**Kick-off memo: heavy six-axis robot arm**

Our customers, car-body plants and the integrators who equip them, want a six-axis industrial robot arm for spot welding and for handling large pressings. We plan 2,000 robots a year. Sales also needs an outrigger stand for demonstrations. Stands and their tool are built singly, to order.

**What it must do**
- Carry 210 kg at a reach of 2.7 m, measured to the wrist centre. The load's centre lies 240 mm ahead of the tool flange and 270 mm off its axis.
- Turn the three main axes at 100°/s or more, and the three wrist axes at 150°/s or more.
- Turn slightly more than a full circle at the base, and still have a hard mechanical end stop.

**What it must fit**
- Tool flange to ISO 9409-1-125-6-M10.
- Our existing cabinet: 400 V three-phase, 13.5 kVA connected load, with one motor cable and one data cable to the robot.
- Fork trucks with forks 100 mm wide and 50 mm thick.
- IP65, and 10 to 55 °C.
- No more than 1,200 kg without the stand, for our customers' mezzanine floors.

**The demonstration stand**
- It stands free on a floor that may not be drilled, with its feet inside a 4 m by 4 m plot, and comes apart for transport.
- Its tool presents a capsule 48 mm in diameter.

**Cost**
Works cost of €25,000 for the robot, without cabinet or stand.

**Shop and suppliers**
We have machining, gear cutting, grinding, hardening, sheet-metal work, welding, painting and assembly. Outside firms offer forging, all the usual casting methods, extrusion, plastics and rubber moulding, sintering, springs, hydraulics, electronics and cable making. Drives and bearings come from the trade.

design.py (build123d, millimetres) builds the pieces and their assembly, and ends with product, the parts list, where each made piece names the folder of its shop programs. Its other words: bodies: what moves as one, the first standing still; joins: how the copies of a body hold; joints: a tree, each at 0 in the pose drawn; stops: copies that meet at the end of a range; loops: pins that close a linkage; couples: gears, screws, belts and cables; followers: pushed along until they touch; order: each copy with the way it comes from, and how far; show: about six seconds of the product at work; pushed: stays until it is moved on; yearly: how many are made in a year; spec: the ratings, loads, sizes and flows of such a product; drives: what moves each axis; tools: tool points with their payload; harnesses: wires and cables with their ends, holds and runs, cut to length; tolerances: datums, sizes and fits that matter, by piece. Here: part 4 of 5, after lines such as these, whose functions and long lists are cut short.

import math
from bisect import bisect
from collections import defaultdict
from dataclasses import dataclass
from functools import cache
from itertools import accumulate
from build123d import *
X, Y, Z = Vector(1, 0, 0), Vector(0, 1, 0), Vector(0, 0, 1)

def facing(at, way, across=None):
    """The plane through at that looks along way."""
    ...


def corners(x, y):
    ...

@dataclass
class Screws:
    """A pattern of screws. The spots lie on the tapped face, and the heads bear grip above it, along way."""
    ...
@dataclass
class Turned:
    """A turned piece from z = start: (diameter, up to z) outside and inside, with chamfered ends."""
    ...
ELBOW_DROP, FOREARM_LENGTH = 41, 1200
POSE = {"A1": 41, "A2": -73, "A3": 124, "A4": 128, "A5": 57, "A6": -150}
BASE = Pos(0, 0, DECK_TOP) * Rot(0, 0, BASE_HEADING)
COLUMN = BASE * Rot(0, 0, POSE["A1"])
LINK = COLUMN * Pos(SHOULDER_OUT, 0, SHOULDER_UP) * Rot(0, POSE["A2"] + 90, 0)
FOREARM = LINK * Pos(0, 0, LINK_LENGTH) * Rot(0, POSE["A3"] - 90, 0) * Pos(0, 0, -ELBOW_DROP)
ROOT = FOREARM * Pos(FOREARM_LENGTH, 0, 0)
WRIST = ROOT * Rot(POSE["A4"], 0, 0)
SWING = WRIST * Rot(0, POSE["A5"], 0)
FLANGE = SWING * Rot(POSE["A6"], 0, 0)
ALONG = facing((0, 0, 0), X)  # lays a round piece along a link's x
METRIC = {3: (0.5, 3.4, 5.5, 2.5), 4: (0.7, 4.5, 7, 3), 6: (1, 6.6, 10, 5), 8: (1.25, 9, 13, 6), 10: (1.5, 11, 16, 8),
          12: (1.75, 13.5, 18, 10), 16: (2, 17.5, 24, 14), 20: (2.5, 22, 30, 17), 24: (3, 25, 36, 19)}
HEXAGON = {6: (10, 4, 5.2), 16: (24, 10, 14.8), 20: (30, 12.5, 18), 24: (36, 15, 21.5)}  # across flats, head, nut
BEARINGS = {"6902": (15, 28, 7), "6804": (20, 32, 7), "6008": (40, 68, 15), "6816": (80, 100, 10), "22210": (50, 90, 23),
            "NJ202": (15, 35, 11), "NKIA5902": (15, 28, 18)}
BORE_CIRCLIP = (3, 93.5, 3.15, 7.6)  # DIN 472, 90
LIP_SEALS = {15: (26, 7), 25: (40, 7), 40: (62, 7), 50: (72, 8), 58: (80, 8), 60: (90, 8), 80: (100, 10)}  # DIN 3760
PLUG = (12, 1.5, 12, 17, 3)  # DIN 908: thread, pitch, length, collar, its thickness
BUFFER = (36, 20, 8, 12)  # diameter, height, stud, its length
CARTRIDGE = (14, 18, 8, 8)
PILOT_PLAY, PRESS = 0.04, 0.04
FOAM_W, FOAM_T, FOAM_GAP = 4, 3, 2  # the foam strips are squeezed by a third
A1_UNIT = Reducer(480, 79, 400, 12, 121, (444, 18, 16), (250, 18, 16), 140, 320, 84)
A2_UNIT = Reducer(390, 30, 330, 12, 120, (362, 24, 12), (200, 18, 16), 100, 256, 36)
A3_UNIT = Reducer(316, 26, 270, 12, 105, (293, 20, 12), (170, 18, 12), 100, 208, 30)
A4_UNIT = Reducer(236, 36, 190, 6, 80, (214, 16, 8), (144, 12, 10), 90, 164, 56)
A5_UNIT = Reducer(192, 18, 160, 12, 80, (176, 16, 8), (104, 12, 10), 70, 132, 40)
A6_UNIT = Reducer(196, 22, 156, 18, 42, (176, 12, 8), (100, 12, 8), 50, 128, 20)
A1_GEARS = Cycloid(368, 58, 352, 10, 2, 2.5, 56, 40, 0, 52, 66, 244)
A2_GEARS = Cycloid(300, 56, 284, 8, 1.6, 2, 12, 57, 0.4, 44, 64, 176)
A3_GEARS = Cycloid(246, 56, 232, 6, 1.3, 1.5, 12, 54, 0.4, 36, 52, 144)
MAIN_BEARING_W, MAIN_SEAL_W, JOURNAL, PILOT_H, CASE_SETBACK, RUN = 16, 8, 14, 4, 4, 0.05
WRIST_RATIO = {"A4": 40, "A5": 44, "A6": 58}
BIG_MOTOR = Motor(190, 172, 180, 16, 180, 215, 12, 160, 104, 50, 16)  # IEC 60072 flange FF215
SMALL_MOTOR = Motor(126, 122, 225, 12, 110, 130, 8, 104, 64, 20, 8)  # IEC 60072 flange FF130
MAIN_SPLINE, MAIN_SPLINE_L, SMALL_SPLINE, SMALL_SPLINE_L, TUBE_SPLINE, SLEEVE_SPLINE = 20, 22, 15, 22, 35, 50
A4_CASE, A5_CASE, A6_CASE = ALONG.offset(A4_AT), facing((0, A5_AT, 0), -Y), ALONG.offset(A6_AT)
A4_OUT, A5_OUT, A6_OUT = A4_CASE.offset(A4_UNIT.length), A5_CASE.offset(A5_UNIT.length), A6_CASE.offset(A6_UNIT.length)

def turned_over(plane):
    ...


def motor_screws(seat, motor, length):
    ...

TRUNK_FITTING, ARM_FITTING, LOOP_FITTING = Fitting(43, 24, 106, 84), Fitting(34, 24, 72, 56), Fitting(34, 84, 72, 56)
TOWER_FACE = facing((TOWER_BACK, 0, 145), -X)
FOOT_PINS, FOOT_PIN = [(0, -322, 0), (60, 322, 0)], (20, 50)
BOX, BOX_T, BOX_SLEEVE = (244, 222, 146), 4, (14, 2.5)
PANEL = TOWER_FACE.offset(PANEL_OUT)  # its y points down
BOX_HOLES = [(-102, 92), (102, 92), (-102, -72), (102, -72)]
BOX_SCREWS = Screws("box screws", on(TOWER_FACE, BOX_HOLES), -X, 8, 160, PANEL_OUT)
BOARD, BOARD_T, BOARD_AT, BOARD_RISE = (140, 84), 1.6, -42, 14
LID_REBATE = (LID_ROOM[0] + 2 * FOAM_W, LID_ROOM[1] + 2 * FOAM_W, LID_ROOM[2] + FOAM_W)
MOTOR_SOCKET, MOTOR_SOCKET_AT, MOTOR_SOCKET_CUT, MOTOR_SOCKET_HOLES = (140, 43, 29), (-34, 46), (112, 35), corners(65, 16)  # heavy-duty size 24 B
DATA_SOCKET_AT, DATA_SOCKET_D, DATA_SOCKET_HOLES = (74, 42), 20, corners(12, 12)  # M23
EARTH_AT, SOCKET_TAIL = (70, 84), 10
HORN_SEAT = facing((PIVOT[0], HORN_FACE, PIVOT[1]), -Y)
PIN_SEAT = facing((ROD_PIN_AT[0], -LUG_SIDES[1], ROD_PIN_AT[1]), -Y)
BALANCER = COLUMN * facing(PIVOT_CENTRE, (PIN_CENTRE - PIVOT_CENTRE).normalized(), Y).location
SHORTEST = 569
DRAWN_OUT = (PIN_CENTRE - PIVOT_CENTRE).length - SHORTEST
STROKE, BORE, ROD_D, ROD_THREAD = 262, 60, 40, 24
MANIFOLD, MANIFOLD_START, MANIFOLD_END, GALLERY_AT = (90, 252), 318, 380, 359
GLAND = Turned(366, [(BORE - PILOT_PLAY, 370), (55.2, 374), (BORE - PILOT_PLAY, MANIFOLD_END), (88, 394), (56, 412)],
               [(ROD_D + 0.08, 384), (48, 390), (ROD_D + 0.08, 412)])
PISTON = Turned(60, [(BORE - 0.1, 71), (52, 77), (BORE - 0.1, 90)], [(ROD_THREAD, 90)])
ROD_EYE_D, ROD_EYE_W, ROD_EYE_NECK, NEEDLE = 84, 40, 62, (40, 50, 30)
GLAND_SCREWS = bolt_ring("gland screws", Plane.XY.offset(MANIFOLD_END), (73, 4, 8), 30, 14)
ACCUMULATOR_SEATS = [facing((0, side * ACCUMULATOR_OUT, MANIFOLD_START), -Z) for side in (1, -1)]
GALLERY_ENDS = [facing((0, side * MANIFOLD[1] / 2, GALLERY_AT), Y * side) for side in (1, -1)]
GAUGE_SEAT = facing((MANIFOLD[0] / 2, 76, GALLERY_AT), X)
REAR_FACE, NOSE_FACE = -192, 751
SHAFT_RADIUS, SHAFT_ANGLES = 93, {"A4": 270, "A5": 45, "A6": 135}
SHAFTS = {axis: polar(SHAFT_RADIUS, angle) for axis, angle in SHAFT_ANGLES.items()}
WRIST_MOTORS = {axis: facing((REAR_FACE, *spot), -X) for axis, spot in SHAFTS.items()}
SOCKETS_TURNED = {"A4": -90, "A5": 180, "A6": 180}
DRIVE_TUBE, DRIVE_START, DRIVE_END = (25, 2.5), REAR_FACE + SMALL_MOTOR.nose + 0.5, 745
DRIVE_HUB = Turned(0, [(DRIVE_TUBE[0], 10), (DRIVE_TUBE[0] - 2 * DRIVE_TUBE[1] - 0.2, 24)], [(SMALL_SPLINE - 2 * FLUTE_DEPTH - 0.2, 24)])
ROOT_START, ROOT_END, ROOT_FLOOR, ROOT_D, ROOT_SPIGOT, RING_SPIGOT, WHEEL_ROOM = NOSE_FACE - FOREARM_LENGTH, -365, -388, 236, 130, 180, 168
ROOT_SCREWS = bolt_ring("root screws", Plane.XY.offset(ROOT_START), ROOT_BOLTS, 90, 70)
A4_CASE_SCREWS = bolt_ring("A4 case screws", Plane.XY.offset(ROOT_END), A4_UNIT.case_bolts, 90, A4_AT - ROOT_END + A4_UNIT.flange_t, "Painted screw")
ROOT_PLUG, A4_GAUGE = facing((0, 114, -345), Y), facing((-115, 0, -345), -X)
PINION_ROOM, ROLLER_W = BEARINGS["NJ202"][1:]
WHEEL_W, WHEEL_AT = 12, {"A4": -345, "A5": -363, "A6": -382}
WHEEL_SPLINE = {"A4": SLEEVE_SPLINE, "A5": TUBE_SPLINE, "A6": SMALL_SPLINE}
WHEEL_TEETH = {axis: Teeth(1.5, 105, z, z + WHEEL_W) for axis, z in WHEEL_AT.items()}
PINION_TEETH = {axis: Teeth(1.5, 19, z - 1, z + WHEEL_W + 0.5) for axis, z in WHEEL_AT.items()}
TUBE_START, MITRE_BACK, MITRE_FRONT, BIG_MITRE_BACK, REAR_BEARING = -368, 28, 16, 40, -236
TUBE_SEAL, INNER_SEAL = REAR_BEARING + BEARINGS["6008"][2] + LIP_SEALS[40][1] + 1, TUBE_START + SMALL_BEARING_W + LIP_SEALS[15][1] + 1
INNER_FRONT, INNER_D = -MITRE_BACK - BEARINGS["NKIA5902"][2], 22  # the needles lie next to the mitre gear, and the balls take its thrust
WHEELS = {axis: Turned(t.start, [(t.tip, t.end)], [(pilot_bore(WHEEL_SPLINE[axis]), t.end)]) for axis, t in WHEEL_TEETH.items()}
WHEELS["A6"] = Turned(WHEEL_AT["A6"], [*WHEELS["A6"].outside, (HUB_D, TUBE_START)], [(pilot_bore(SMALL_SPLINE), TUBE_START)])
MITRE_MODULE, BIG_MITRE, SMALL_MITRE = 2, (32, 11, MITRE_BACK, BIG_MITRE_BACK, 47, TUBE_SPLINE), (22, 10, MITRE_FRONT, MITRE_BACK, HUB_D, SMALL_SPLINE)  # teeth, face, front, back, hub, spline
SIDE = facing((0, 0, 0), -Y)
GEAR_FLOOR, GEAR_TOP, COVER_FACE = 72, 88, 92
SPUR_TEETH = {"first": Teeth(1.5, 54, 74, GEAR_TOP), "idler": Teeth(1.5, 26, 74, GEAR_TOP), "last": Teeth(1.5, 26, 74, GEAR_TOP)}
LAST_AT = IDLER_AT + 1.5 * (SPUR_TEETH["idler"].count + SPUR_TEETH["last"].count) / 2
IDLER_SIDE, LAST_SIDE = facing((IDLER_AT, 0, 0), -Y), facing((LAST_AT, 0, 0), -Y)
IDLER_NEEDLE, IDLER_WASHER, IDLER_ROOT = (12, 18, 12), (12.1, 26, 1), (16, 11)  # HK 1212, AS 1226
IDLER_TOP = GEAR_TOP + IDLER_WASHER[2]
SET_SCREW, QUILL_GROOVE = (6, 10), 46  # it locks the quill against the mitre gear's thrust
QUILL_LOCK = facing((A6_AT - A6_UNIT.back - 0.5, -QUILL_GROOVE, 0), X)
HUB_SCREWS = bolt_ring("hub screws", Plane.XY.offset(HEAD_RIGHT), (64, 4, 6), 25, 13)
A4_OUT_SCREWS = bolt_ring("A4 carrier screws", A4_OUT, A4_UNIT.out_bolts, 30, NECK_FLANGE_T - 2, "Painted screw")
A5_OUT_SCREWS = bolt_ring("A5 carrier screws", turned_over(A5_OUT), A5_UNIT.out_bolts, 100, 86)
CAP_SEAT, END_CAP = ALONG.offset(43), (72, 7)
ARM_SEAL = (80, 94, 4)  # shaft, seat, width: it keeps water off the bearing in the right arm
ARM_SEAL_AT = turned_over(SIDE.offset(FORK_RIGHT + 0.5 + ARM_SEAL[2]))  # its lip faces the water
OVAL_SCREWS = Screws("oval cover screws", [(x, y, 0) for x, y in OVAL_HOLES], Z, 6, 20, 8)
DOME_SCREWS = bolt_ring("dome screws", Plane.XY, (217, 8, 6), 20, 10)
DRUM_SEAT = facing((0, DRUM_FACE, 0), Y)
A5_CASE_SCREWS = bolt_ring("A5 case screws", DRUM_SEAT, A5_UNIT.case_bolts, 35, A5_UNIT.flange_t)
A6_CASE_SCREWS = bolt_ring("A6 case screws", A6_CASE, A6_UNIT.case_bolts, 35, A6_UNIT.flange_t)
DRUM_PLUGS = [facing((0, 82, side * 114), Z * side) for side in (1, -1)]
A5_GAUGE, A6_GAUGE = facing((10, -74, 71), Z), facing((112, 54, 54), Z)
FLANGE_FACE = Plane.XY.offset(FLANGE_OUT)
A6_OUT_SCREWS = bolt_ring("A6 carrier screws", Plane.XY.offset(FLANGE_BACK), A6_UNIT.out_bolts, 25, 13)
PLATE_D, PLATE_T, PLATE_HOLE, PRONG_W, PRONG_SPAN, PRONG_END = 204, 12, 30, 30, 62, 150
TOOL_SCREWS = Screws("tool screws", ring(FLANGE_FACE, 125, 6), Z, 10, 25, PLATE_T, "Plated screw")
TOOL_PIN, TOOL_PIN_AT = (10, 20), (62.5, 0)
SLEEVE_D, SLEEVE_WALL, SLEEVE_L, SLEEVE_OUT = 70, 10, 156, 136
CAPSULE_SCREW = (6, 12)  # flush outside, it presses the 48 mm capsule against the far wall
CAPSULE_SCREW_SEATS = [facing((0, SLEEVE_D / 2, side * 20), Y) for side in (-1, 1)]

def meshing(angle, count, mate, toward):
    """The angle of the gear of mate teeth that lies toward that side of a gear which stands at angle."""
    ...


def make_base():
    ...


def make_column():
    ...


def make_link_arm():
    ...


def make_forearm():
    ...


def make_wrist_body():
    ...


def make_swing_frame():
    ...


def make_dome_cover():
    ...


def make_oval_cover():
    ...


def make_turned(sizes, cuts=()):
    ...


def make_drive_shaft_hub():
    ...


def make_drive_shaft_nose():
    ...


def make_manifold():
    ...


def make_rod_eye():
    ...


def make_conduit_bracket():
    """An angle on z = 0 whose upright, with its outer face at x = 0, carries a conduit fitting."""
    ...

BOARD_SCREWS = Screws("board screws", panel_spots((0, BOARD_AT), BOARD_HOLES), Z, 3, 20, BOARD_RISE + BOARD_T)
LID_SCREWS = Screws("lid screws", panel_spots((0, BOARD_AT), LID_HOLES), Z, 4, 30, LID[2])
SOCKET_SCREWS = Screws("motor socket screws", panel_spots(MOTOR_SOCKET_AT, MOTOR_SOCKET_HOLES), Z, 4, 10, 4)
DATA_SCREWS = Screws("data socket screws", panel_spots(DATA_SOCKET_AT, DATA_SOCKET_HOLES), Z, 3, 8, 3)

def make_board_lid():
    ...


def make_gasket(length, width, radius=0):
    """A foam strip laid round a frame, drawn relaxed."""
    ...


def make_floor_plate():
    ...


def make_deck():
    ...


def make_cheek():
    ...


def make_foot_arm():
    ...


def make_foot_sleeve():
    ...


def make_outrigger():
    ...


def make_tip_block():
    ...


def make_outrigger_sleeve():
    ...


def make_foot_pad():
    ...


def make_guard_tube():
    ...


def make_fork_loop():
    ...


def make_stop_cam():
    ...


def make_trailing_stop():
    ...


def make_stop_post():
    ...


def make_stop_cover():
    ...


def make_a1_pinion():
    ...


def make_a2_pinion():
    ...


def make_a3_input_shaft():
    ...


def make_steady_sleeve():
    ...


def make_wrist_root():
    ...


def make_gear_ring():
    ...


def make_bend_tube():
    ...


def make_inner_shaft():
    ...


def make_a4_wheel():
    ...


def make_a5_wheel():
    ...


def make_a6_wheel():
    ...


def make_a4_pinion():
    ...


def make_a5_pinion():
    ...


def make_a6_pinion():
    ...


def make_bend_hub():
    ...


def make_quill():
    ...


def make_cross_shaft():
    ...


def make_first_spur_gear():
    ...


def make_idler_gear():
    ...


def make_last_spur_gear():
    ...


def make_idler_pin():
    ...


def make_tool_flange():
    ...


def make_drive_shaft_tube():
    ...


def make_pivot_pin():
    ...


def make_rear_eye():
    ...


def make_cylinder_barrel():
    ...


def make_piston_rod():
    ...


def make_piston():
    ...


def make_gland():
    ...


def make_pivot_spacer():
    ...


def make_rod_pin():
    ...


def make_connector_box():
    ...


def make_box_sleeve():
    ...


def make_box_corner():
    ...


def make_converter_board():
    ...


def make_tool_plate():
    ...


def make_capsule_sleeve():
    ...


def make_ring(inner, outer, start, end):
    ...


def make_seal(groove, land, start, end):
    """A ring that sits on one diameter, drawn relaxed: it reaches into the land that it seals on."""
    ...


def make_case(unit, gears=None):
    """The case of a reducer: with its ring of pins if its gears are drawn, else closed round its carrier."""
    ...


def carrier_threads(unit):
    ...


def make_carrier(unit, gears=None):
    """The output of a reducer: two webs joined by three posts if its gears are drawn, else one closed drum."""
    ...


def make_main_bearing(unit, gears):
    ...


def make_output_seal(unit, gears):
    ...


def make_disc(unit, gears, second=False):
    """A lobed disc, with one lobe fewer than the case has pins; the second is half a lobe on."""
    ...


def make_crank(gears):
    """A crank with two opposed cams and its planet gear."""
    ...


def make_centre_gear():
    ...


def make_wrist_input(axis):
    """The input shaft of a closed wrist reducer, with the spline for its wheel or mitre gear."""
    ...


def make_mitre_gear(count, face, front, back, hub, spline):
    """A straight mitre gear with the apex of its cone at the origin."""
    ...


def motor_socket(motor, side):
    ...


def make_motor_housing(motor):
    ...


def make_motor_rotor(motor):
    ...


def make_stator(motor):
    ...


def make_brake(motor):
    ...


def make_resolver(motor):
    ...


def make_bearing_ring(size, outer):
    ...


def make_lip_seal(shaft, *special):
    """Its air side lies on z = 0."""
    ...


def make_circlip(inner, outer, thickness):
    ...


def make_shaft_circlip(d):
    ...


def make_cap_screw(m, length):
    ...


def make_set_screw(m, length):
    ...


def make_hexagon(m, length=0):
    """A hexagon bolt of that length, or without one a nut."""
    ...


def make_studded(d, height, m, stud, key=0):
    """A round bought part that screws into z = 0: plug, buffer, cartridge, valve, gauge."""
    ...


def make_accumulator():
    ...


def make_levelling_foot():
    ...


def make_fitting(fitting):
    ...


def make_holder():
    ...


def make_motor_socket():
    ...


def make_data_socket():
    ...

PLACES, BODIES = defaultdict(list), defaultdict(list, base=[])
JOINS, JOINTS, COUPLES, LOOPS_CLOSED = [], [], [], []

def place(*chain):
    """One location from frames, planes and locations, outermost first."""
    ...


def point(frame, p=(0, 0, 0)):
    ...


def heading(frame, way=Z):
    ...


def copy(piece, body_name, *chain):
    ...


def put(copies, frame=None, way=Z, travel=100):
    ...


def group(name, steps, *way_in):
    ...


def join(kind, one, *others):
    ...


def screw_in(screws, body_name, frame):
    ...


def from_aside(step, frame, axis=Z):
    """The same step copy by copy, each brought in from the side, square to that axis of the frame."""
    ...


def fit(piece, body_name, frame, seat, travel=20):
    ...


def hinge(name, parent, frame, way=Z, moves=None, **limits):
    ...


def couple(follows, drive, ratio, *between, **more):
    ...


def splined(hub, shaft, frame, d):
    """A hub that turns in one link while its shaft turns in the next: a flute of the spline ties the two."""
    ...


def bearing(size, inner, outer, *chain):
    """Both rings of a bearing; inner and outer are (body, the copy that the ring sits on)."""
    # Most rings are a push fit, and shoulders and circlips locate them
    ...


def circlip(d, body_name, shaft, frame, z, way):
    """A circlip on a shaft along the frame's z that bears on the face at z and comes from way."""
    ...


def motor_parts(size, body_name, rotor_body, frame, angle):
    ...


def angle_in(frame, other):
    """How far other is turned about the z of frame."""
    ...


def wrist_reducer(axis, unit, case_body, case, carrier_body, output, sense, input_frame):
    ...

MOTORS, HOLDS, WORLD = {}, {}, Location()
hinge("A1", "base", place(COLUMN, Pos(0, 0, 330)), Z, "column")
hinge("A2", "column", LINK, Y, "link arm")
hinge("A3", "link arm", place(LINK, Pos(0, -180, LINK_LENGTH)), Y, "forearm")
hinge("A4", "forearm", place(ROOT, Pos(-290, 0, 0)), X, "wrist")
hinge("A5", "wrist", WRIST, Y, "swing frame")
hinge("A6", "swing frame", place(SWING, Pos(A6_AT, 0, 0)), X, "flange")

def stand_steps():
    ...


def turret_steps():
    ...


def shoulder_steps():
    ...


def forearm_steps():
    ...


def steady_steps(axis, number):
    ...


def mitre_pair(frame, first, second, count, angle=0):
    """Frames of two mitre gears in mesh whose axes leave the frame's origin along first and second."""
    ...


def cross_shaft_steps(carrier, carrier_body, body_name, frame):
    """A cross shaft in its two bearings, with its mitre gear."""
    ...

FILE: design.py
def wrist_steps():
    along = place(ROOT, ALONG)
    root, gear_ring = copy("Wrist root", "forearm", along), copy("Gear ring", "forearm", along)
    wrist, swing = copy("Wrist body", "wrist", WRIST), copy("Swing frame", "swing frame", SWING)

    # frames of the gears, each turned into mesh with the one before
    tube_at, a5_at = mitre_pair(WRIST, -X, Y, BIG_MITRE[0], POSE["A4"])
    inner_at, first_at = mitre_pair(WRIST, -X, -Y, SMALL_MITRE[0], POSE["A4"])
    first, idler, last = (SPUR_TEETH[name].count for name in ("first", "idler", "last"))
    idler_angle = meshing(angle_in(place(SWING, SIDE), first_at), first, idler, 0)
    idler_at = place(SWING, IDLER_SIDE, Rot(0, 0, idler_angle))
    last_at, a6_at = mitre_pair(place(SWING, Pos(LAST_AT, 0, 0)), -Y, X, SMALL_MITRE[0], meshing(idler_angle, idler, last, 0))

    a4 = wrist_reducer("A4", A4_UNIT, "forearm", place(ROOT, A4_CASE), "wrist", place(WRIST, A4_OUT), 1, along)
    a5 = wrist_reducer("A5", A5_UNIT, "swing frame", place(SWING, A5_CASE), "wrist", place(WRIST, A5_OUT), 1, a5_at)
    a6 = wrist_reducer("A6", A6_UNIT, "swing frame", place(SWING, A6_CASE), "flange", place(FLANGE, A6_OUT), 1, a6_at)
    for name, parent, frame, z in (("bend tube", "wrist", tube_at, 48), ("inner shaft", "wrist", inner_at, 32), ("first shaft", "wrist", first_at, 50), ("first gear", "swing frame", first_at, 80),
                                   ("idler", "swing frame", idler_at, 80), ("last shaft", "swing frame", last_at, 50),
                                   ("A5 wheel", "forearm", along, WHEEL_AT["A5"] + 6), ("A6 wheel", "forearm", along, WHEEL_AT["A6"] + 6)):
        hinge(name, parent, place(frame, Pos(0, 0, z)))

    # the concentric shafts
    tube, inner = copy("Bend tube", "bend tube", along), copy("Inner shaft", "inner shaft", along)
    tube_front, tube_rear = (bearing("6008", ("bend tube", tube), ("wrist", wrist), along, Pos(0, 0, z)) for z in (-BIG_MITRE_BACK - BEARINGS["6008"][2], REAR_BEARING))
    inner_front, inner_rear = (bearing(size, ("inner shaft", inner), ("bend tube", tube), along, Pos(0, 0, z)) for size, z in (("NKIA5902", INNER_FRONT), ("6902", TUBE_START)))
    tube_seal = join("press", copy("Lip seal 40", "wrist", along, facing((0, 0, TUBE_SEAL), -Z)), wrist)
    inner_seal = join("press", copy("Lip seal 15", "bend tube", along, facing((0, 0, INNER_SEAL), -Z)), tube)
    tube_mitre, a5_mitre = join("press", copy("Large mitre gear", "bend tube", tube_at), tube), join("press", copy("Large mitre gear", "A5 input", a5_at), a5[2])
    inner_mitre, a6_mitre = join("press", copy("Small mitre gear", "inner shaft", inner_at), inner), join("press", copy("Small mitre gear", "A6 input", a6_at), a6[2])
    wheel_body = {"A4": "A4 input", "A5": "A5 wheel", "A6": "A6 wheel"}
    wheels = {axis: copy(f"{axis} wheel", wheel_body[axis], along) for axis in WHEELS}
    steps = [put(wrist), put(tube_seal, along, -Z, 40),
             *group("concentric shafts", [put(tube), put(tube_front, along, Z, 40), put(tube_mitre, along, Z, 20), put(inner_seal, along, -Z, 30), put(inner_rear, along, -Z, 20),
                                          put(inner, along, Z, 380), put(inner_front, along, Z, 30), put(inner_mitre, along, Z, 20)], along, Z, 470),
             put(join("press", copy("Sealing cap", "wrist", WRIST, CAP_SEAT), wrist), along, Z, 30), put(tube_rear, along, -Z, 180), circlip(40, "bend tube", tube, along, REAR_BEARING, -Z), put(a4, along, -Z, 160), *from_aside(screw_in(A4_OUT_SCREWS, "wrist", WRIST), along)]
    for axis, shaft, shaft_body in (("A4", a4[2], "A4 input"), ("A5", tube, "bend tube"), ("A6", inner, "inner shaft")):
        steps += [put(wheels[axis], along, -Z, 70), circlip(WHEEL_SPLINE[axis], shaft_body, shaft, along, WHEEL_AT[axis], -Z)]

    # the root with its three pinions
    root_steps = [put(root)]
    for axis, spot in SHAFTS.items():
        at = PINION_FRAMES[axis] = place(along, Pos(*spot), Rot(0, 0, meshing(0, WHEEL_TEETH[axis].count, PINION_TEETH[axis].count, SHAFT_ANGLES[axis])))
        spindle = hinge(f"{axis} pinion", "forearm", place(at, Pos(0, 0, ROOT_START)))
        pinion = copy(f"{axis} pinion", spindle, at)
        front, rear = (bearing(size, (spindle, pinion), ("forearm", root), at, Pos(0, 0, z)) for size, z in (("NJ202", ROOT_FLOOR - ROLLER_W), ("6902", ROOT_START)))
        seal = join("press", copy("Lip seal 15", "forearm", at, Pos(0, 0, ROOT_FLOOR - ROLLER_W - LIP_SEALS[15][1] - 1)), root)
        root_steps += [put(seal, at, Z, 50), *group(f"{axis} pinion and bearing", [put(pinion), put(front, at, -Z, 100)], at, Z, 130),
                       put(rear, at, -Z, 40), circlip(15, spindle, pinion, at, ROOT_START, -Z)]

    # the swing frame
    hub, quill = copy("Bend hub", "wrist", WRIST, SIDE), join("press", copy("Quill", "swing frame", SWING, LAST_SIDE), swing)
    first_shaft, first_mitre, hub_steps = cross_shaft_steps(hub, "wrist", "first shaft", first_at)
    last_shaft, last_mitre, quill_steps = cross_shaft_steps(quill, "swing frame", "last shaft", last_at)
    arm_bearing = bearing("6816", ("wrist", hub), ("swing frame", swing), WRIST, SIDE.offset(60))
    spurs = [copy("First spur gear", "first gear", first_at), copy("Idler gear", "idler", idler_at), copy("Last spur gear", "last shaft", last_at)]
    needle = join("press", copy("Idler needle bearing", "idler", idler_at, Pos(0, 0, GEAR_FLOOR + 3)), spurs[1])
    idler_pin = join("press", copy("Idler pin", "swing frame", SWING, IDLER_SIDE), swing)
    oval_at, dome_at, flange_at = place(SWING, SIDE.offset(COVER_FACE)), place(SWING, DRUM_SEAT), place(FLANGE, ALONG)
    steps += [put(swing, SWING, X, 220), *group("A5 reducer", [put(a5), put(a5_mitre, WRIST, -Y, 20)], WRIST, Y, 120),
              screw_in(A5_CASE_SCREWS, "swing frame", SWING), screw_in(A5_OUT_SCREWS, "wrist", WRIST),
              put(join("press", copy("Arm seal", "swing frame", SWING, ARM_SEAL_AT), swing), SWING, -Y, 60),
              *group("bend hub", [*hub_steps, put(arm_bearing, WRIST, Y, 70)], WRIST, -Y, 100), screw_in(HUB_SCREWS, "wrist", place(WRIST, SIDE)),
              *group("quill", quill_steps, SWING, -Y, 100), fit("Set screw, thread lock", "swing frame", SWING, QUILL_LOCK),
              put(spurs[0], SWING, -Y, 30), circlip(15, "first shaft", first_shaft, first_at, GEAR_TOP, Z), put(spurs[2], SWING, -Y, 30), circlip(15, "last shaft", last_shaft, last_at, GEAR_TOP, Z),
              put(idler_pin, SWING, -Y, 40), *group("idler", [put(spurs[1]), put(needle, SWING, -Y, 20)], SWING, -Y, 40),
              fit("Thrust washer", "swing frame", SWING, IDLER_SIDE.offset(GEAR_TOP)), circlip(12, "swing frame", idler_pin, place(SWING, IDLER_SIDE), IDLER_TOP, Z),
              *group("A6 reducer", [put(a6), put(a6_mitre, SWING, -X, 20)], SWING, X, 60), screw_in(A6_CASE_SCREWS, "swing frame", SWING),
              put(copy("Tool flange", "flange", flange_at), flange_at, Z, 30), screw_in(A6_OUT_SCREWS, "flange", flange_at),
              put(copy("Oval cover", "swing frame", oval_at), oval_at, Z, 30), screw_in(OVAL_SCREWS, "swing frame", oval_at),
              put(copy("Dome cover", "swing frame", dome_at), dome_at, Z, 60), screw_in(DOME_SCREWS, "swing frame", dome_at),
              *[fit("Oil plug", "swing frame", SWING, seat) for seat in DRUM_PLUGS], *[fit("Gauge cartridge", "swing frame", SWING, seat) for seat in (A5_GAUGE, A6_GAUGE)]]

    # each train, from its axis back to its motor
    couple("bend tube", "A5 input", 1 - 1 / WRIST_RATIO["A5"], tube_mitre, a5_mitre)  # the A5 case turns with the swing frame
    couple("last shaft", "A6 input", -1, last_mitre, a6_mitre)
    couple("idler", "last shaft", -last / idler, spurs[1], spurs[2])
    couple("first gear", "idler", -idler / first, spurs[0], spurs[1])
    couple("inner shaft", "first shaft", -1, inner_mitre, first_mitre)
    splined("A5 wheel", "bend tube", place(along, Pos(0, 0, WHEEL_AT["A5"] + 6)), TUBE_SPLINE)
    splined("first shaft", "first gear", place(first_at, Pos(0, 0, 80)), SMALL_SPLINE)
    splined("A6 wheel", "inner shaft", place(along, Pos(0, 0, WHEEL_AT["A6"] + 6)), SMALL_SPLINE)
    for axis in SHAFTS:
        couple(f"{axis} pinion", wheel_body[axis], -WHEEL_TEETH[axis].count / PINION_TEETH[axis].count, f"{axis} pinion-1", wheels[axis])

    return [*group("wrist root", root_steps, along, Z, 60), screw_in(ROOT_SCREWS, "forearm", along), put(gear_ring, along, Z, 60),
            fit("Oil plug", "forearm", along, ROOT_PLUG), fit("Gauge cartridge", "forearm", along, A4_GAUGE),
            *group("wrist", steps, along, Z, 100), *from_aside(screw_in(A4_CASE_SCREWS, "forearm", along), along)]


def wrist_drive_steps(axis):
    at = place(PINION_FRAMES[axis], Pos(0, 0, -FOREARM_LENGTH))
    rotor = hinge(f"{axis} rotor", "forearm", place(at, Pos(0, 0, REAR_FACE)))
    tube = copy("Drive shaft tube", rotor, at, Pos(0, 0, DRIVE_START + DRIVE_HUB.outside[0][1]))
    rear = join("weld", copy("Drive shaft hub", rotor, at, Pos(0, 0, DRIVE_START)), tube)
    front = join("weld", copy("Drive shaft nose", rotor, at, facing((0, 0, DRIVE_END), -Z)), tube)
    motor_at = place(FOREARM, turned_over(WRIST_MOTORS[axis]), Rot(0, 0, SOCKETS_TURNED[axis]))
    parts = motor_parts("Small", "forearm", rotor, motor_at, angle_in(motor_at, at))
    MOTORS[axis] = (parts, motor_at, SMALL_MOTOR)
    couple(rotor, f"{axis} pinion", 1, front, f"{axis} pinion-1")  # a sliding spline, not a mesh
    return [*group(f"{axis} drive shaft", [put(tube), put(rear, at, -Z, 20), put(front, at, Z, 20)], at, -Z, 960),
            put(parts, at, -Z, 50), screw_in(motor_screws(WRIST_MOTORS[axis], SMALL_MOTOR, 30), "forearm", FOREARM)]

def balancer_steps():
    pivot, rod_at = place(BALANCER, facing((0, 0, 0), -X, Z)), place(BALANCER, Pos(0, 0, DRAWN_OUT))
    eye_at, pin_at, horn = place(rod_at, facing((0, 0, SHORTEST), X, Z)), place(LINK, PIN_SEAT), place(COLUMN, HORN_SEAT)
    hinge("cylinder", "column", pivot)  # the spherical bearing also tilts a little
    JOINTS.append({"name": "stroke", "type": "slide", "on": "cylinder", "moves": "rod", "at": point(BALANCER, (0, 0, MANIFOLD_END)), "axis": heading(BALANCER),
                   "range": [-DRAWN_OUT - 1, STROKE - DRAWN_OUT]})
    LOOPS_CLOSED.append({"between": ["rod", "link arm"], "at": point(eye_at), "axis": heading(eye_at)})
    stud = join("press", copy("Pivot pin", "column", horn), "Column-1")
    rear_eye, manifold = copy("Rear eye", "cylinder", pivot), copy("Manifold", "cylinder", BALANCER)
    barrel = join("weld", copy("Cylinder barrel", "cylinder", BALANCER), rear_eye, manifold)
    rod, piston, rod_eye, gland = copy("Piston rod", "rod", rod_at), copy("Piston", "rod", rod_at), copy("Rod eye", "rod", eye_at), copy("Gland", "cylinder", BALANCER)
    rings = bearing("22210", ("column", stud), ("cylinder", rear_eye), pivot, Pos(0, 0, -BEARINGS["22210"][2] / 2))
    clip = join("snap", copy("Bore circlip", "cylinder", pivot, Pos(0, 0, BEARINGS["22210"][2] / 2)), rear_eye)
    needle = join("press", copy("Rod needle bearing", "rod", eye_at, Pos(0, 0, -NEEDLE[2] / 2)), rod_eye)
    join("glue", rod, piston, rod_eye)  # both threads are locked and sealed with compound
    eye_seals = [put(join("press", copy("Eye seal", "rod", eye_at, facing((0, 0, 0), way)), rod_eye), eye_at, way, 10) for way in (Z, -Z)]
    pivot_seals = [put(join("press", copy(f"Lip seal {d}", "cylinder", pivot, facing(way * 34, -way)), rear_eye), pivot, way, 20) for d, way in ((60, Z), (58, -Z))]
    steps = [put(barrel), put(rear_eye, BALANCER, -Z, 20), put(manifold, BALANCER, Z, 50),
             *group("piston", [put(rod), put(piston, BALANCER, -Z, 30), put(copy("Piston seal", "rod", rod_at), BALANCER, -Z, 30)], BALANCER, Z, 340),
             *group("gland", [put(gland), put(copy("Rod seal", "cylinder", BALANCER), BALANCER, -Z, 30), put(copy("Gland seal", "cylinder", BALANCER), BALANCER, -Z, 20)], BALANCER, Z, 220),
             screw_in(GLAND_SCREWS, "cylinder", BALANCER), put(rod_eye, BALANCER, Z, 40), put(needle, eye_at, Z, 40), put(rings, pivot, Z, 60), put(clip, pivot, Z, 40),
             *eye_seals, *pivot_seals, put(copy("Pivot spacer", "column", horn), pivot, -Z, 40),
             *[fit("Accumulator", "cylinder", BALANCER, seat, 16) for seat in ACCUMULATOR_SEATS], fit("Pressure gauge", "cylinder", BALANCER, GAUGE_SEAT),
             fit("Burst disc plug", "cylinder", BALANCER, GALLERY_ENDS[0]), fit("Fill valve", "cylinder", BALANCER, GALLERY_ENDS[1])]
    return [*group("counterbalance", steps, BALANCER, -Z, 80), put(stud, horn, Z, 170), put(join("press", copy("Rod pin", "link arm", pin_at), "Link arm-1"), pin_at, Z, 150)]


def connector_steps():
    at = place(BASE, PANEL)
    board_at = place(at, facing((0, BOARD_AT, BOARD_RISE + BOARD_T), -Z))
    earth = place(at, Pos(*EARTH_AT))
    box = copy("Connector box", "base", at)
    sleeves = [join("weld", copy("Box sleeve", "base", BASE, TOWER_FACE, Pos(*p)), box) for p in BOX_HOLES]
    bars = [join("weld", copy("Box corner", "base", at, Pos(*p, -BOX[2])), box) for p in corners(BOX[0] / 2 - BOX_T, BOX[1] / 2 - BOX_T)]
    lid = copy("Board lid", "base", at, Pos(0, BOARD_AT))
    box_gasket, lid_gasket = join("glue", copy("Box gasket", "base", at, Pos(0, 0, -BOX[2])), box), join("glue", copy("Lid gasket", "base", at, Pos(0, BOARD_AT, FOAM_GAP)), lid)
    steps = [put(box), put(bars, at, -Z, 160), put(sleeves, at, -Z, 160), put(box_gasket, at, -Z, 20),
             fit("Motor socket", "base", at, Pos(*MOTOR_SOCKET_AT)), screw_in(SOCKET_SCREWS, "base", at),
             fit("Data socket", "base", at, Pos(*DATA_SOCKET_AT)), screw_in(DATA_SCREWS, "base", at),
             fit("Earth bolt", "base", earth, facing((0, 0, -BOX_T), -Z), 30), fit("Nut M6", "base", earth, Plane.XY, 30),
             put([copy("Board spacer", "base", at, Pos(*p)) for p in BOARD_SCREWS.spots], at, Z, 20), put(copy("Converter board", "base", board_at), at, Z, 40), screw_in(BOARD_SCREWS, "base", at),
             *group("lid", [put(lid), put(lid_gasket, at, -Z, 20)], at, Z, 40), screw_in(LID_SCREWS, "base", at)]
    return [*group("connector box", steps, at, Z, 60), screw_in(BOX_SCREWS, "base", BASE)]


def tool_steps():
    at = place(FLANGE, ALONG)
    face = place(at, FLANGE_FACE)
    sleeve_at = place(face, facing((SLEEVE_OUT, 0, -SLEEVE_D / 2), Y, Z))
    screws = Screws("sleeve screws", [(SLEEVE_OUT, side * PRONG_SPAN / 2, 0) for side in (-1, 1)], Z, 6, 20, PLATE_T)
    return [put(join("press", copy("Tool pin", "flange", face, Pos(*TOOL_PIN_AT, -TOOL_PIN[1] / 2)), "Tool flange-1"), at, Z, 20),
            *group("tool", [put(copy("Tool plate", "flange", face)), put(copy("Capsule sleeve", "flange", sleeve_at), at, -Z, 20),
                            screw_in(screws, "flange", face), *[fit("Capsule screw", "flange", sleeve_at, seat) for seat in CAPSULE_SCREW_SEATS]], at, Z, 100),
            screw_in(TOOL_SCREWS, "flange", at)]


PINION_FRAMES = {}
ORDER = [*stand_steps(), *turret_steps(), *shoulder_steps(), *forearm_steps(), *[step for k, axis in enumerate(SHAFTS, 1) for step in steady_steps(axis, k)],
         *wrist_steps(), *[step for axis in SHAFTS for step in wrist_drive_steps(axis)], *balancer_steps(), *connector_steps(), *tool_steps()]


# ---------------------------------------------------------------- cable set

# Drivers, brake outputs, contactors and the stop button's circuit are in the cabinet; the stop cuts drives and brake supply.
# Motor socket: six inverters, 400 V, 13 A (A1 to A3) and 6 A (A4 to A6), and six brake outputs, 24 V, 1.2 A; single wires to each motor's M23 plug.
# Data socket: 24 V, 0.4 A and two RS-422 pairs; the data lead to the converter board, which makes 12 V and 3.3 V.
# Converter board: excitation, sine, cosine and Pt1000 of each motor, in a screened cable to its M17 plug.
DATA_PINS = ["+24V", "TX_P", "RX_P", "GND", "GND", "TX_N", "RX_N", "GND"]
PAIR_COLOURS = ["white", "green", "grey", "blue", "brown", "yellow", "pink", "red"]
SIGNAL_CABLE = {"kind": "8x0.14 screened twisted-pair robot cable", "d": 5.4}
POWER_PINS = [("U", "brown"), ("V", "black"), ("PE", "green-yellow"), ("BRAKE_P", "red"), ("BRAKE_N", "blue"), ("W", "grey")]
PHASES = {BIG_MOTOR: (4, 13), SMALL_MOTOR: (1, 6)}  # mm2, A


def resolver_pins(axis):
    return [f"SIN{axis}", f"COS{axis}", f"TEMP{axis}", f"EXC{1 + (axis > 3)}", "VMID", "VMID", "GND", "GND"]


def run(start, length, end, *ways, cover=None, **more):
    """A run of that free length; each way is a frame and points in it."""
    via = [start, length, *[point(frame, p) for frame, *points in ways for p in points], end]
    return {"via": via, "cover": cover, **more} if cover else via


def panel_end(socket, by, at, **more):
    panel = place(BASE, PANEL)
    return {"on": "Connector box-1", "drawn": socket, "by": by, "at": point(panel, (*at, -SOCKET_TAIL)), "out": heading(panel, -Z), **more}


def signal_cable(start, end, nets):
    return {**SIGNAL_CABLE, "from": start, "to": end, "cores": [[net, str(k), str(k), colour, 0.4 if net == "+24V" else 0.1] for k, (net, colour) in enumerate(zip(nets, PAIR_COLOURS), 1)]}


# the clamp that each motor's leads leave, their free lengths (power, resolver) and their way
BRANCHES = {"A1": ("column", (240, 250), (COLUMN, (22, 0, 580))),
            "A2": ("column", (635, 645), (COLUMN, (-15, 60, 550), (-40, 200, 595), (60, 295, 650))),
            "A3": ("left", (315, 315), (FOREARM, (255, 255, 85))),
            "A4": ("rear", (300, 315), (FOREARM, (-370, 185, -98))),
            "A5": ("rear", (350, 350), (FOREARM, (-300, 170, -112), (-400, 105, -100))),
            "A6": ("rear", (560, 570), (FOREARM, (-330, 160, -165), (-425, 50, -195), (-440, -55, -140)))}


def cable_set():
    earth = place(BASE, PANEL, Pos(*EARTH_AT, -BOX_T - HEXAGON[6][1]))
    ends = {"motors": panel_end("Motor socket-1", "heavy-duty 37", MOTOR_SOCKET_AT, amps=40),
            "earth": {"on": "Earth bolt-1", "by": "ring M6", "at": point(earth), "out": heading(earth, -X), "row": heading(earth, -Z)}}
    wires, cables = [["PE", "motors.37", "earth.1", "6 mm2 flex green-yellow"]], []
    runs = [run("motors", 270, "base", (place(BASE, PANEL), (-20, -30, -112)), cover="ties", dressed=True), run("earth", 125, "motors"),
            run("base", 560, "column", (BASE, (-130, 0, 92), (-30, 0, 135), (0, 0, 240)), cover="conduit 32"),
            run("column", 555, "shoulder", (COLUMN, (-3, -30, 522), (-8, -95, 538), (0, -165, 508), (45, -238, 462), (115, -270, 424)), cover="conduit 25"),
            run("shoulder", 1425, "elbow", (COLUMN, (320, -255, 470)), (LINK, (30, -220, 0), (0, -225, 400), (0, -222, 880)), cover="conduit 25"),
            run("elbow", 720, "right", (FOREARM, (20, -350, 40), (110, -365, 150), (260, -320, 140)), cover="conduit 25"),
            run("right", 324, "left", cover="conduit 25"),
            run("left", 675, "rear", (FOREARM, (275, 225, 45), (175, 210, -75), (40, 190, -104)), cover="conduit 25")]
    for n, (axis, (clamp, lengths, way)) in enumerate(BRANCHES.items(), 1):
        parts, at, motor = MOTORS[axis]
        power, resolver, board = f"{axis} power", f"{axis} resolver", f"{axis} board"
        for end, by, side, length, cover in zip((power, resolver), ("M23 6", "M17 8"), (1, -1), lengths, ("braid", None)):
            ends[end] = {"on": parts[0], "by": by, "at": point(at, motor_socket(motor, side)), "out": heading(at, Y), "keyed": "coded inserts and lead lengths"}
            runs.append(run(clamp, length, end, way, cover=cover))
        ends[board] = {"board": "Converter board-1", "ref": f"J{n}", "keyed": "numbered sleeves"}
        runs.append(run(board, 310, "base"))
        cables.append(signal_cable(board, resolver, resolver_pins(n)))
        for k, (net, colour) in enumerate(POWER_PINS, 1):
            size, amps = (0.5, 1.2) if net.startswith("BRAKE") else PHASES[motor]
            wires.append([net if net == "PE" else f"{net}{n}", f"motors.{6 * (n - 1) + k}", f"{power}.{k}", f"{size} mm2 flex 600 V {colour}", amps * (net != "PE")])
    return {"name": "Cable set", "after": "Rod pin-1", "ends": ends, "holds": HOLDS, "runs": runs, "wires": wires, "cables": cables}


HARNESSES = [cable_set(),
             {"name": "Data lead", "after": "Converter board-1", "runs": [run("board", 190, "data")], "cables": [signal_cable("board", "data", DATA_PINS)],
              "ends": {"board": {"board": "Converter board-1", "ref": "J7"}, "data": panel_end("Data socket-1", "M23 17", DATA_SOCKET_AT)}}]

def copies(piece, shape):
    return [at * shape for at in PLACES[piece]]


if __name__ == "__main__":
    assembly = Compound(children=[
        PLACES["Floor plate"][0] * make_floor_plate(),  # Floor plate-1
        PLACES["Deck"][0] * make_deck(),  # Deck-1
        *copies("Cheek", make_cheek()),  # Cheek
        *copies("Foot arm", make_foot_arm()),  # Foot arm
        *copies("Foot sleeve", make_foot_sleeve()),  # Foot sleeve
        *copies("Outrigger", make_outrigger()),  # Outrigger
        *copies("Tip block", make_tip_block()),  # Tip block
        *copies("Outrigger sleeve", make_outrigger_sleeve()),  # Outrigger sleeve
        *copies("Nut M16", make_hexagon(16)),  # Nut M16
        *copies("Hexagon bolt M16x120", make_hexagon(16, 120)),  # Hexagon bolt M16x120
        *copies("Hexagon bolt M20x190", make_hexagon(20, 190)),  # Hexagon bolt M20x190
        *copies("Nut M20", make_hexagon(20)),  # Nut M20
        *copies("Levelling foot", make_levelling_foot()),  # Levelling foot
        *copies("Locating pin", make_turned(Turned(0, [FOOT_PIN], chamfer=1))),  # Locating pin
        *copies("Foot pad", make_foot_pad()),  # Foot pad
        PLACES["Base"][0] * make_base(),  # Base-1
        PLACES["Column"][0] * make_column(),  # Column-1
        PLACES["A1 reducer case"][0] * make_case(A1_UNIT, A1_GEARS),  # A1 reducer case-1
        PLACES["A1 reducer carrier"][0] * make_carrier(A1_UNIT, A1_GEARS),  # A1 reducer carrier-1
        PLACES["A1 output seal"][0] * make_output_seal(A1_UNIT, A1_GEARS),  # A1 output seal-1
        *copies("A1 main bearing", make_main_bearing(A1_UNIT, A1_GEARS)),  # A1 main bearing
        *copies("A1 crank", make_crank(A1_GEARS)),  # A1 crank
        PLACES["A1 rear disc"][0] * make_disc(A1_UNIT, A1_GEARS),  # A1 rear disc-1
        PLACES["A1 front disc"][0] * make_disc(A1_UNIT, A1_GEARS, second=True),  # A1 front disc-1
        PLACES["Guard tube"][0] * make_guard_tube(),  # Guard tube-1
        PLACES["A1 centre gear"][0] * make_centre_gear(),  # A1 centre gear-1
        *copies("Bearing 6816 inner ring", make_bearing_ring("6816", outer=False)),  # Bearing 6816 inner ring
        *copies("Bearing 6816 outer ring", make_bearing_ring("6816", outer=True)),  # Bearing 6816 outer ring
        PLACES["Lip seal 80"][0] * make_lip_seal(80),  # Lip seal 80-1
        *copies("Fork loop", make_fork_loop()),  # Fork loop
        PLACES["Circlip 80"][0] * make_shaft_circlip(80),  # Circlip 80-1
        *copies("Cap screw M16x100", make_cap_screw(16, 100)),  # Cap screw M16x100
        PLACES["Stop cam"][0] * make_stop_cam(),  # Stop cam-1
        *copies("Cap screw M16x120", make_cap_screw(16, 120)),  # Cap screw M16x120
        *copies("Cap screw M12x35", make_cap_screw(12, 35)),  # Cap screw M12x35
        *copies("Cap screw M16x50", make_cap_screw(16, 50)),  # Cap screw M16x50
        *copies("Oil plug", make_studded(PLUG[3], PLUG[4], PLUG[0], PLUG[2], 6)),  # Oil plug
        PLACES["Trailing stop"][0] * make_trailing_stop(),  # Trailing stop-1
        *copies("Hexagon bolt M24x55", make_hexagon(24, 55)),  # Hexagon bolt M24x55
        *copies("Gauge cartridge", make_studded(*CARTRIDGE, 5)),  # Gauge cartridge
        *copies("Stop post", make_stop_post()),  # Stop post
        PLACES["Stop cover"][0] * make_stop_cover(),  # Stop cover-1
        *copies("Cap screw M12x110", make_cap_screw(12, 110)),  # Cap screw M12x110
        *copies("Trunk fitting", make_fitting(TRUNK_FITTING)),  # Trunk fitting
        *copies("Cap screw M6x12", make_cap_screw(6, 12)),  # Cap screw M6x12
        *copies("Lip seal 50", make_lip_seal(50)),  # Lip seal 50
        *copies("Large motor housing", make_motor_housing(BIG_MOTOR)),  # Large motor housing
        *copies("Large motor stator", make_stator(BIG_MOTOR)),  # Large motor stator
        *copies("Large motor brake", make_brake(BIG_MOTOR)),  # Large motor brake
        *copies("Large motor resolver", make_resolver(BIG_MOTOR)),  # Large motor resolver
        *copies("Large motor rotor", make_motor_rotor(BIG_MOTOR)),  # Large motor rotor
        PLACES["A1 pinion"][0] * make_a1_pinion(),  # A1 pinion-1
        *copies("Cap screw M12x30", make_cap_screw(12, 30)),  # Cap screw M12x30
        *copies("Buffer", make_studded(*BUFFER)),  # Buffer
        PLACES["A2 reducer case"][0] * make_case(A2_UNIT, A2_GEARS),  # A2 reducer case-1
        PLACES["A2 reducer carrier"][0] * make_carrier(A2_UNIT, A2_GEARS),  # A2 reducer carrier-1
        PLACES["A2 output seal"][0] * make_output_seal(A2_UNIT, A2_GEARS),  # A2 output seal-1
        *copies("A2 main bearing", make_main_bearing(A2_UNIT, A2_GEARS)),  # A2 main bearing
        *copies("A2 crank", make_crank(A2_GEARS)),  # A2 crank
        PLACES["A2 rear disc"][0] * make_disc(A2_UNIT, A2_GEARS),  # A2 rear disc-1
        PLACES["A2 front disc"][0] * make_disc(A2_UNIT, A2_GEARS, second=True),  # A2 front disc-1
        PLACES["Conduit holder"][0] * make_holder(),  # Conduit holder-1
        *copies("Painted screw M12x50", make_cap_screw(12, 50)),  # Painted screw M12x50
        PLACES["A2 pinion"][0] * make_a2_pinion(),  # A2 pinion-1
        PLACES["Link arm"][0] * make_link_arm(),  # Link arm-1
        *copies("Cap screw M6x16", make_cap_screw(6, 16)),  # Cap screw M6x16
        *copies("Conduit bracket", make_conduit_bracket()),  # Conduit bracket
        *copies("Arm fitting", make_fitting(ARM_FITTING)),  # Arm fitting
        PLACES["Forearm"][0] * make_forearm(),  # Forearm-1
        PLACES["A3 reducer case"][0] * make_case(A3_UNIT, A3_GEARS),  # A3 reducer case-1
        PLACES["A3 reducer carrier"][0] * make_carrier(A3_UNIT, A3_GEARS),  # A3 reducer carrier-1
        PLACES["A3 output seal"][0] * make_output_seal(A3_UNIT, A3_GEARS),  # A3 output seal-1
        *copies("A3 main bearing", make_main_bearing(A3_UNIT, A3_GEARS)),  # A3 main bearing
        *copies("A3 crank", make_crank(A3_GEARS)),  # A3 crank
        PLACES["A3 rear disc"][0] * make_disc(A3_UNIT, A3_GEARS),  # A3 rear disc-1
        PLACES["A3 front disc"][0] * make_disc(A3_UNIT, A3_GEARS, second=True),  # A3 front disc-1
        PLACES["Lip seal 25"][0] * make_lip_seal(25),  # Lip seal 25-1
        PLACES["A3 input shaft"][0] * make_a3_input_shaft(),  # A3 input shaft-1
        PLACES["Loop fitting"][0] * make_fitting(LOOP_FITTING),  # Loop fitting-1
        *copies("Cap screw M12x40", make_cap_screw(12, 40)),  # Cap screw M12x40
        *copies("Steady sleeve", make_steady_sleeve()),  # Steady sleeve
        *copies("Bearing 6804 inner ring", make_bearing_ring("6804", outer=False)),  # Bearing 6804 inner ring
        *copies("Bearing 6804 outer ring", make_bearing_ring("6804", outer=True)),  # Bearing 6804 outer ring
        PLACES["Wrist root"][0] * make_wrist_root(),  # Wrist root-1
        PLACES["Gear ring"][0] * make_gear_ring(),  # Gear ring-1
        PLACES["Wrist body"][0] * make_wrist_body(),  # Wrist body-1
        PLACES["Swing frame"][0] * make_swing_frame(),  # Swing frame-1
        PLACES["Arm seal"][0] * make_lip_seal(*ARM_SEAL),  # Arm seal-1
        PLACES["A4 reducer case"][0] * make_case(A4_UNIT),  # A4 reducer case-1
        PLACES["A4 reducer carrier"][0] * make_carrier(A4_UNIT),  # A4 reducer carrier-1
        PLACES["A4 reducer input"][0] * make_wrist_input("A4"),  # A4 reducer input-1
        PLACES["A5 reducer case"][0] * make_case(A5_UNIT),  # A5 reducer case-1
        PLACES["A5 reducer carrier"][0] * make_carrier(A5_UNIT),  # A5 reducer carrier-1
        PLACES["A5 reducer input"][0] * make_wrist_input("A5"),  # A5 reducer input-1
        PLACES["A6 reducer case"][0] * make_case(A6_UNIT),  # A6 reducer case-1
        PLACES["A6 reducer carrier"][0] * make_carrier(A6_UNIT),  # A6 reducer carrier-1
        PLACES["A6 reducer input"][0] * make_wrist_input("A6"),  # A6 reducer input-1
        PLACES["Bend tube"][0] * make_bend_tube(),  # Bend tube-1
        PLACES["Inner shaft"][0] * make_inner_shaft(),  # Inner shaft-1
        *copies("Bearing 6008 inner ring", make_bearing_ring("6008", outer=False)),  # Bearing 6008 inner ring
        *copies("Bearing 6008 outer ring", make_bearing_ring("6008", outer=True)),  # Bearing 6008 outer ring
        PLACES["Bearing NKIA5902 inner ring"][0] * make_bearing_ring("NKIA5902", outer=False),  # Bearing NKIA5902 inner ring-1
        PLACES["Bearing NKIA5902 outer ring"][0] * make_bearing_ring("NKIA5902", outer=True),  # Bearing NKIA5902 outer ring-1
        *copies("Bearing NJ202 inner ring", make_bearing_ring("NJ202", outer=False)),  # Bearing NJ202 inner ring
        *copies("Bearing NJ202 outer ring", make_bearing_ring("NJ202", outer=True)),  # Bearing NJ202 outer ring
        PLACES["Lip seal 40"][0] * make_lip_seal(40),  # Lip seal 40-1
        *copies("Bearing 6902 inner ring", make_bearing_ring("6902", outer=False)),  # Bearing 6902 inner ring
        *copies("Bearing 6902 outer ring", make_bearing_ring("6902", outer=True)),  # Bearing 6902 outer ring
        *copies("Large mitre gear", make_mitre_gear(*BIG_MITRE)),  # Large mitre gear
        *copies("Small mitre gear", make_mitre_gear(*SMALL_MITRE)),  # Small mitre gear
        PLACES["A4 wheel"][0] * make_a4_wheel(),  # A4 wheel-1
        PLACES["A5 wheel"][0] * make_a5_wheel(),  # A5 wheel-1
        PLACES["A6 wheel"][0] * make_a6_wheel(),  # A6 wheel-1
        PLACES["Sealing cap"][0] * make_turned(Turned(0, [END_CAP])),  # Sealing cap-1
        PLACES["Circlip 40"][0] * make_shaft_circlip(40),  # Circlip 40-1
        *copies("Painted screw M10x30", make_cap_screw(10, 30)),  # Painted screw M10x30
        PLACES["Circlip 50"][0] * make_shaft_circlip(50),  # Circlip 50-1
        PLACES["Circlip 35"][0] * make_shaft_circlip(35),  # Circlip 35-1
        *copies("Circlip 15", make_shaft_circlip(15)),  # Circlip 15
        PLACES["A4 pinion"][0] * make_a4_pinion(),  # A4 pinion-1
        *copies("Lip seal 15", make_lip_seal(15)),  # Lip seal 15
        PLACES["A5 pinion"][0] * make_a5_pinion(),  # A5 pinion-1
        PLACES["A6 pinion"][0] * make_a6_pinion(),  # A6 pinion-1
        PLACES["Bend hub"][0] * make_bend_hub(),  # Bend hub-1
        PLACES["Quill"][0] * make_quill(),  # Quill-1
        *copies("Cross shaft", make_cross_shaft()),  # Cross shaft
        PLACES["First spur gear"][0] * make_first_spur_gear(),  # First spur gear-1
        PLACES["Idler gear"][0] * make_idler_gear(),  # Idler gear-1
        PLACES["Last spur gear"][0] * make_last_spur_gear(),  # Last spur gear-1
        PLACES["Idler needle bearing"][0] * make_ring(IDLER_NEEDLE[0] + RUN, IDLER_NEEDLE[1] + PRESS, 0, IDLER_NEEDLE[2]),  # Idler needle bearing-1
        PLACES["Idler pin"][0] * make_idler_pin(),  # Idler pin-1
        *copies("Cap screw M8x35", make_cap_screw(8, 35)),  # Cap screw M8x35
        *copies("Cap screw M10x100", make_cap_screw(10, 100)),  # Cap screw M10x100
        *copies("Cap screw M6x25", make_cap_screw(6, 25)),  # Cap screw M6x25
        PLACES["Set screw, thread lock"][0] * make_set_screw(*SET_SCREW),  # Set screw, thread lock-1
        PLACES["Thrust washer"][0] * make_ring(*IDLER_WASHER[:2], 0, IDLER_WASHER[2]),  # Thrust washer-1
        PLACES["Circlip 12"][0] * make_shaft_circlip(12),  # Circlip 12-1
        PLACES["Tool flange"][0] * make_tool_flange(),  # Tool flange-1
        *copies("Cap screw M8x25", make_cap_screw(8, 25)),  # Cap screw M8x25
        PLACES["Oval cover"][0] * make_oval_cover(),  # Oval cover-1
        *copies("Cap screw M6x20", make_cap_screw(6, 20)),  # Cap screw M6x20
        PLACES["Dome cover"][0] * make_dome_cover(),  # Dome cover-1
        *copies("Cap screw M10x90", make_cap_screw(10, 90)),  # Cap screw M10x90
        *copies("Painted screw M8x90", make_cap_screw(8, 90)),  # Painted screw M8x90
        *copies("Drive shaft tube", make_drive_shaft_tube()),  # Drive shaft tube
        *copies("Drive shaft hub", make_drive_shaft_hub()),  # Drive shaft hub
        *copies("Drive shaft nose", make_drive_shaft_nose()),  # Drive shaft nose
        *copies("Small motor housing", make_motor_housing(SMALL_MOTOR)),  # Small motor housing
        *copies("Small motor stator", make_stator(SMALL_MOTOR)),  # Small motor stator
        *copies("Small motor brake", make_brake(SMALL_MOTOR)),  # Small motor brake
        *copies("Small motor resolver", make_resolver(SMALL_MOTOR)),  # Small motor resolver
        *copies("Small motor rotor", make_motor_rotor(SMALL_MOTOR)),  # Small motor rotor
        *copies("Cap screw M8x30", make_cap_screw(8, 30)),  # Cap screw M8x30
        PLACES["Pivot pin"][0] * make_pivot_pin(),  # Pivot pin-1
        PLACES["Rear eye"][0] * make_rear_eye(),  # Rear eye-1
        PLACES["Manifold"][0] * make_manifold(),  # Manifold-1
        PLACES["Cylinder barrel"][0] * make_cylinder_barrel(),  # Cylinder barrel-1
        PLACES["Piston rod"][0] * make_piston_rod(),  # Piston rod-1
        PLACES["Piston"][0] * make_piston(),  # Piston-1
        PLACES["Rod eye"][0] * make_rod_eye(),  # Rod eye-1
        PLACES["Gland"][0] * make_gland(),  # Gland-1
        PLACES["Bearing 22210 inner ring"][0] * make_bearing_ring("22210", outer=False),  # Bearing 22210 inner ring-1
        PLACES["Bearing 22210 outer ring"][0] * make_bearing_ring("22210", outer=True),  # Bearing 22210 outer ring-1
        PLACES["Bore circlip"][0] * make_circlip(BORE_CIRCLIP[1] - 1.6 * BORE_CIRCLIP[3], BORE_CIRCLIP[1], BORE_CIRCLIP[0]),  # Bore circlip-1
        PLACES["Rod needle bearing"][0] * make_ring(NEEDLE[0] + RUN, NEEDLE[1] + PRESS, 0, NEEDLE[2]),  # Rod needle bearing-1
        *copies("Eye seal", make_seal(NEEDLE[1] + 0.3, NEEDLE[0], ROD_EYE_W / 2 - 4.5, ROD_EYE_W / 2 - 0.5)),  # Eye seal
        PLACES["Lip seal 60"][0] * make_lip_seal(60),  # Lip seal 60-1
        PLACES["Lip seal 58"][0] * make_lip_seal(58),  # Lip seal 58-1
        PLACES["Piston seal"][0] * make_seal(PISTON.outside[1][0], BORE, PISTON.outside[0][1], PISTON.outside[1][1]),  # Piston seal-1
        PLACES["Rod seal"][0] * make_seal(GLAND.inside[1][0], ROD_D, GLAND.inside[0][1], GLAND.inside[1][1]),  # Rod seal-1
        PLACES["Gland seal"][0] * make_seal(GLAND.outside[1][0], BORE, GLAND.outside[0][1], GLAND.outside[1][1]),  # Gland seal-1
        PLACES["Pivot spacer"][0] * make_pivot_spacer(),  # Pivot spacer-1
        *copies("Accumulator", make_accumulator()),  # Accumulator
        PLACES["Pressure gauge"][0] * make_studded(63, 28, PLUG[0], PLUG[2]),  # Pressure gauge-1
        PLACES["Burst disc plug"][0] * make_studded(PLUG[3], 10, PLUG[0], PLUG[2], 6),  # Burst disc plug-1
        PLACES["Fill valve"][0] * make_studded(PLUG[3], 14, PLUG[0], PLUG[2], 6),  # Fill valve-1
        PLACES["Rod pin"][0] * make_rod_pin(),  # Rod pin-1
        PLACES["Connector box"][0] * make_connector_box(),  # Connector box-1
        *copies("Box sleeve", make_box_sleeve()),  # Box sleeve
        *copies("Box corner", make_box_corner()),  # Box corner
        PLACES["Board lid"][0] * make_board_lid(),  # Board lid-1
        PLACES["Box gasket"][0] * make_gasket(*BOX[:2]),  # Box gasket-1
        PLACES["Lid gasket"][0] * make_gasket(*LID_REBATE),  # Lid gasket-1
        PLACES["Motor socket"][0] * make_motor_socket(),  # Motor socket-1
        *copies("Cap screw M4x10", make_cap_screw(4, 10)),  # Cap screw M4x10
        PLACES["Data socket"][0] * make_data_socket(),  # Data socket-1
        *copies("Cap screw M3x8", make_cap_screw(3, 8)),  # Cap screw M3x8
        PLACES["Earth bolt"][0] * make_hexagon(6, 25),  # Earth bolt-1
        PLACES["Nut M6"][0] * make_hexagon(6),  # Nut M6-1
        *copies("Board spacer", make_ring(3.2, 6, 0, BOARD_RISE)),  # Board spacer
        PLACES["Converter board"][0] * make_converter_board(),  # Converter board-1
        *copies("Cap screw M3x20", make_cap_screw(3, 20)),  # Cap screw M3x20
        *copies("Cap screw M4x30", make_cap_screw(4, 30)),  # Cap screw M4x30
        *copies("Cap screw M8x160", make_cap_screw(8, 160)),  # Cap screw M8x160
        PLACES["Tool pin"][0] * make_turned(Turned(0, [TOOL_PIN])),  # Tool pin-1
        PLACES["Tool plate"][0] * make_tool_plate(),  # Tool plate-1
        PLACES["Capsule sleeve"][0] * make_capsule_sleeve(),  # Capsule sleeve-1
        *copies("Capsule screw", make_set_screw(*CAPSULE_SCREW)),  # Capsule screw
        *copies("Plated screw M10x25", make_cap_screw(10, 25)),  # Plated screw M10x25
    ])

# ---------------------------------------------------------------- parts list

ORANGE, GRAPHITE, BLACK, STEEL, ZINC = "#f4600f paint", "#45474b paint", "#17181a paint", "steel", "zinc steel"
IRON, CAST_ALLOY, ALLOY = "ductile iron", "aluminium A356", "aluminium 6061-T6"
MILD, STRUCTURAL, GEAR_STEEL, TEMPERED = "mild steel S235", "structural steel S355", "case-hardening steel 16MnCr5", "alloy steel 42CrMo4"


def made(material, finish, *names):
    return {name: {"folder": name.lower().replace(" ", "_"), "material": material, "finish": finish} for name in names}


def bought(name, finish, grams, material="steel C45", **more):
    return {"bought": name, "finish": finish, "material": material, "grams": grams, **more}


def thread(m, start, end, male=True, pitch=None):
    return {"male": male, "d": m, "pitch": pitch or METRIC[m][0], "from": list(start), "to": list(end)}


def stud(m, length, pitch=None):
    return [thread(m, (0, 0, 0), (0, 0, -length), pitch=pitch)]


def reducer_pieces(axis, name, unit, finish, grams):
    holes = carrier_threads(unit)
    pieces = {f"{axis} {part}": bought(name, {"reducer case": finish, "reducer carrier": "blackened steel"}.get(part, STEEL), weight) for part, weight in grams.items()}
    if unit is not A5_UNIT:
        pieces[f"{axis} reducer carrier"]["threads"] = [thread(holes.d, p, p - Z * holes.depth, male=False) for p in holes.spots]
    if "output seal" in grams:
        pieces[f"{axis} output seal"].update(material="rubber FKM", finish="black rubber")
    return pieces


def motor_pieces(size, name, finish, grams):
    looks = {"housing": finish, "stator": "copper", "rotor": STEEL, "brake": "blackened steel", "resolver": "brass"}
    return {f"{size} motor {part}": bought(name, looks[part], weight, ALLOY if part == "housing" else "steel C45") for part, weight in zip(looks, grams)}


MAIN_PARTS = ("reducer case", "reducer carrier", "main bearing", "crank", "rear disc", "front disc", "output seal", "centre gear")
CLOSED_PARTS = ("reducer case", "reducer carrier", "reducer input")
PIECES = {
    **made(MILD, "#55575a paint", "Floor plate", "Deck", "Cheek", "Tip block"), **made(STRUCTURAL, "#55575a paint", "Outrigger", "Outrigger sleeve"),
    **made(MILD, "#8a4a22 paint", "Foot arm", "Foot sleeve"), **made("plywood", "plywood", "Foot pad"),
    **made(IRON, GRAPHITE, "Base"), **made(IRON, ORANGE, "Column", "Link arm", "Wrist body"),
    **made(CAST_ALLOY, ORANGE, "Forearm", "Swing frame", "Dome cover", "Oval cover"), **made(ALLOY, ORANGE, "Wrist root", "Gear ring"),
    **made(STRUCTURAL, "#8b8d8f paint", "Fork loop"), **made(STRUCTURAL, ORANGE, "Stop cam"), **made(STRUCTURAL, BLACK, "Stop cover", "Stop post"),
    **made(MILD, BLACK, "Conduit bracket", "Connector box", "Box sleeve", "Box corner"), **made(ALLOY, "aluminium", "Board lid"), **made("FR4", "green plastic", "Converter board"),
    **made(GEAR_STEEL, STEEL, "A1 pinion", "A2 pinion", "A3 input shaft", "A4 pinion", "A5 pinion", "A6 pinion", "A4 wheel", "A5 wheel", "A6 wheel",
           "First spur gear", "Idler gear", "Last spur gear", "Idler pin", "Rod pin"),
    **made(TEMPERED, STEEL, "Bend tube", "Inner shaft", "Cross shaft", "Bend hub", "Quill", "Pivot pin"), **made(TEMPERED, "blackened steel", "Trailing stop", "Tool flange", "Rod eye"),
    **made(STRUCTURAL, STEEL, "Guard tube", "Drive shaft tube", "Drive shaft hub", "Drive shaft nose", "Steady sleeve", "Pivot spacer"),
    **made(STRUCTURAL, BLACK, "Rear eye", "Cylinder barrel", "Manifold"),
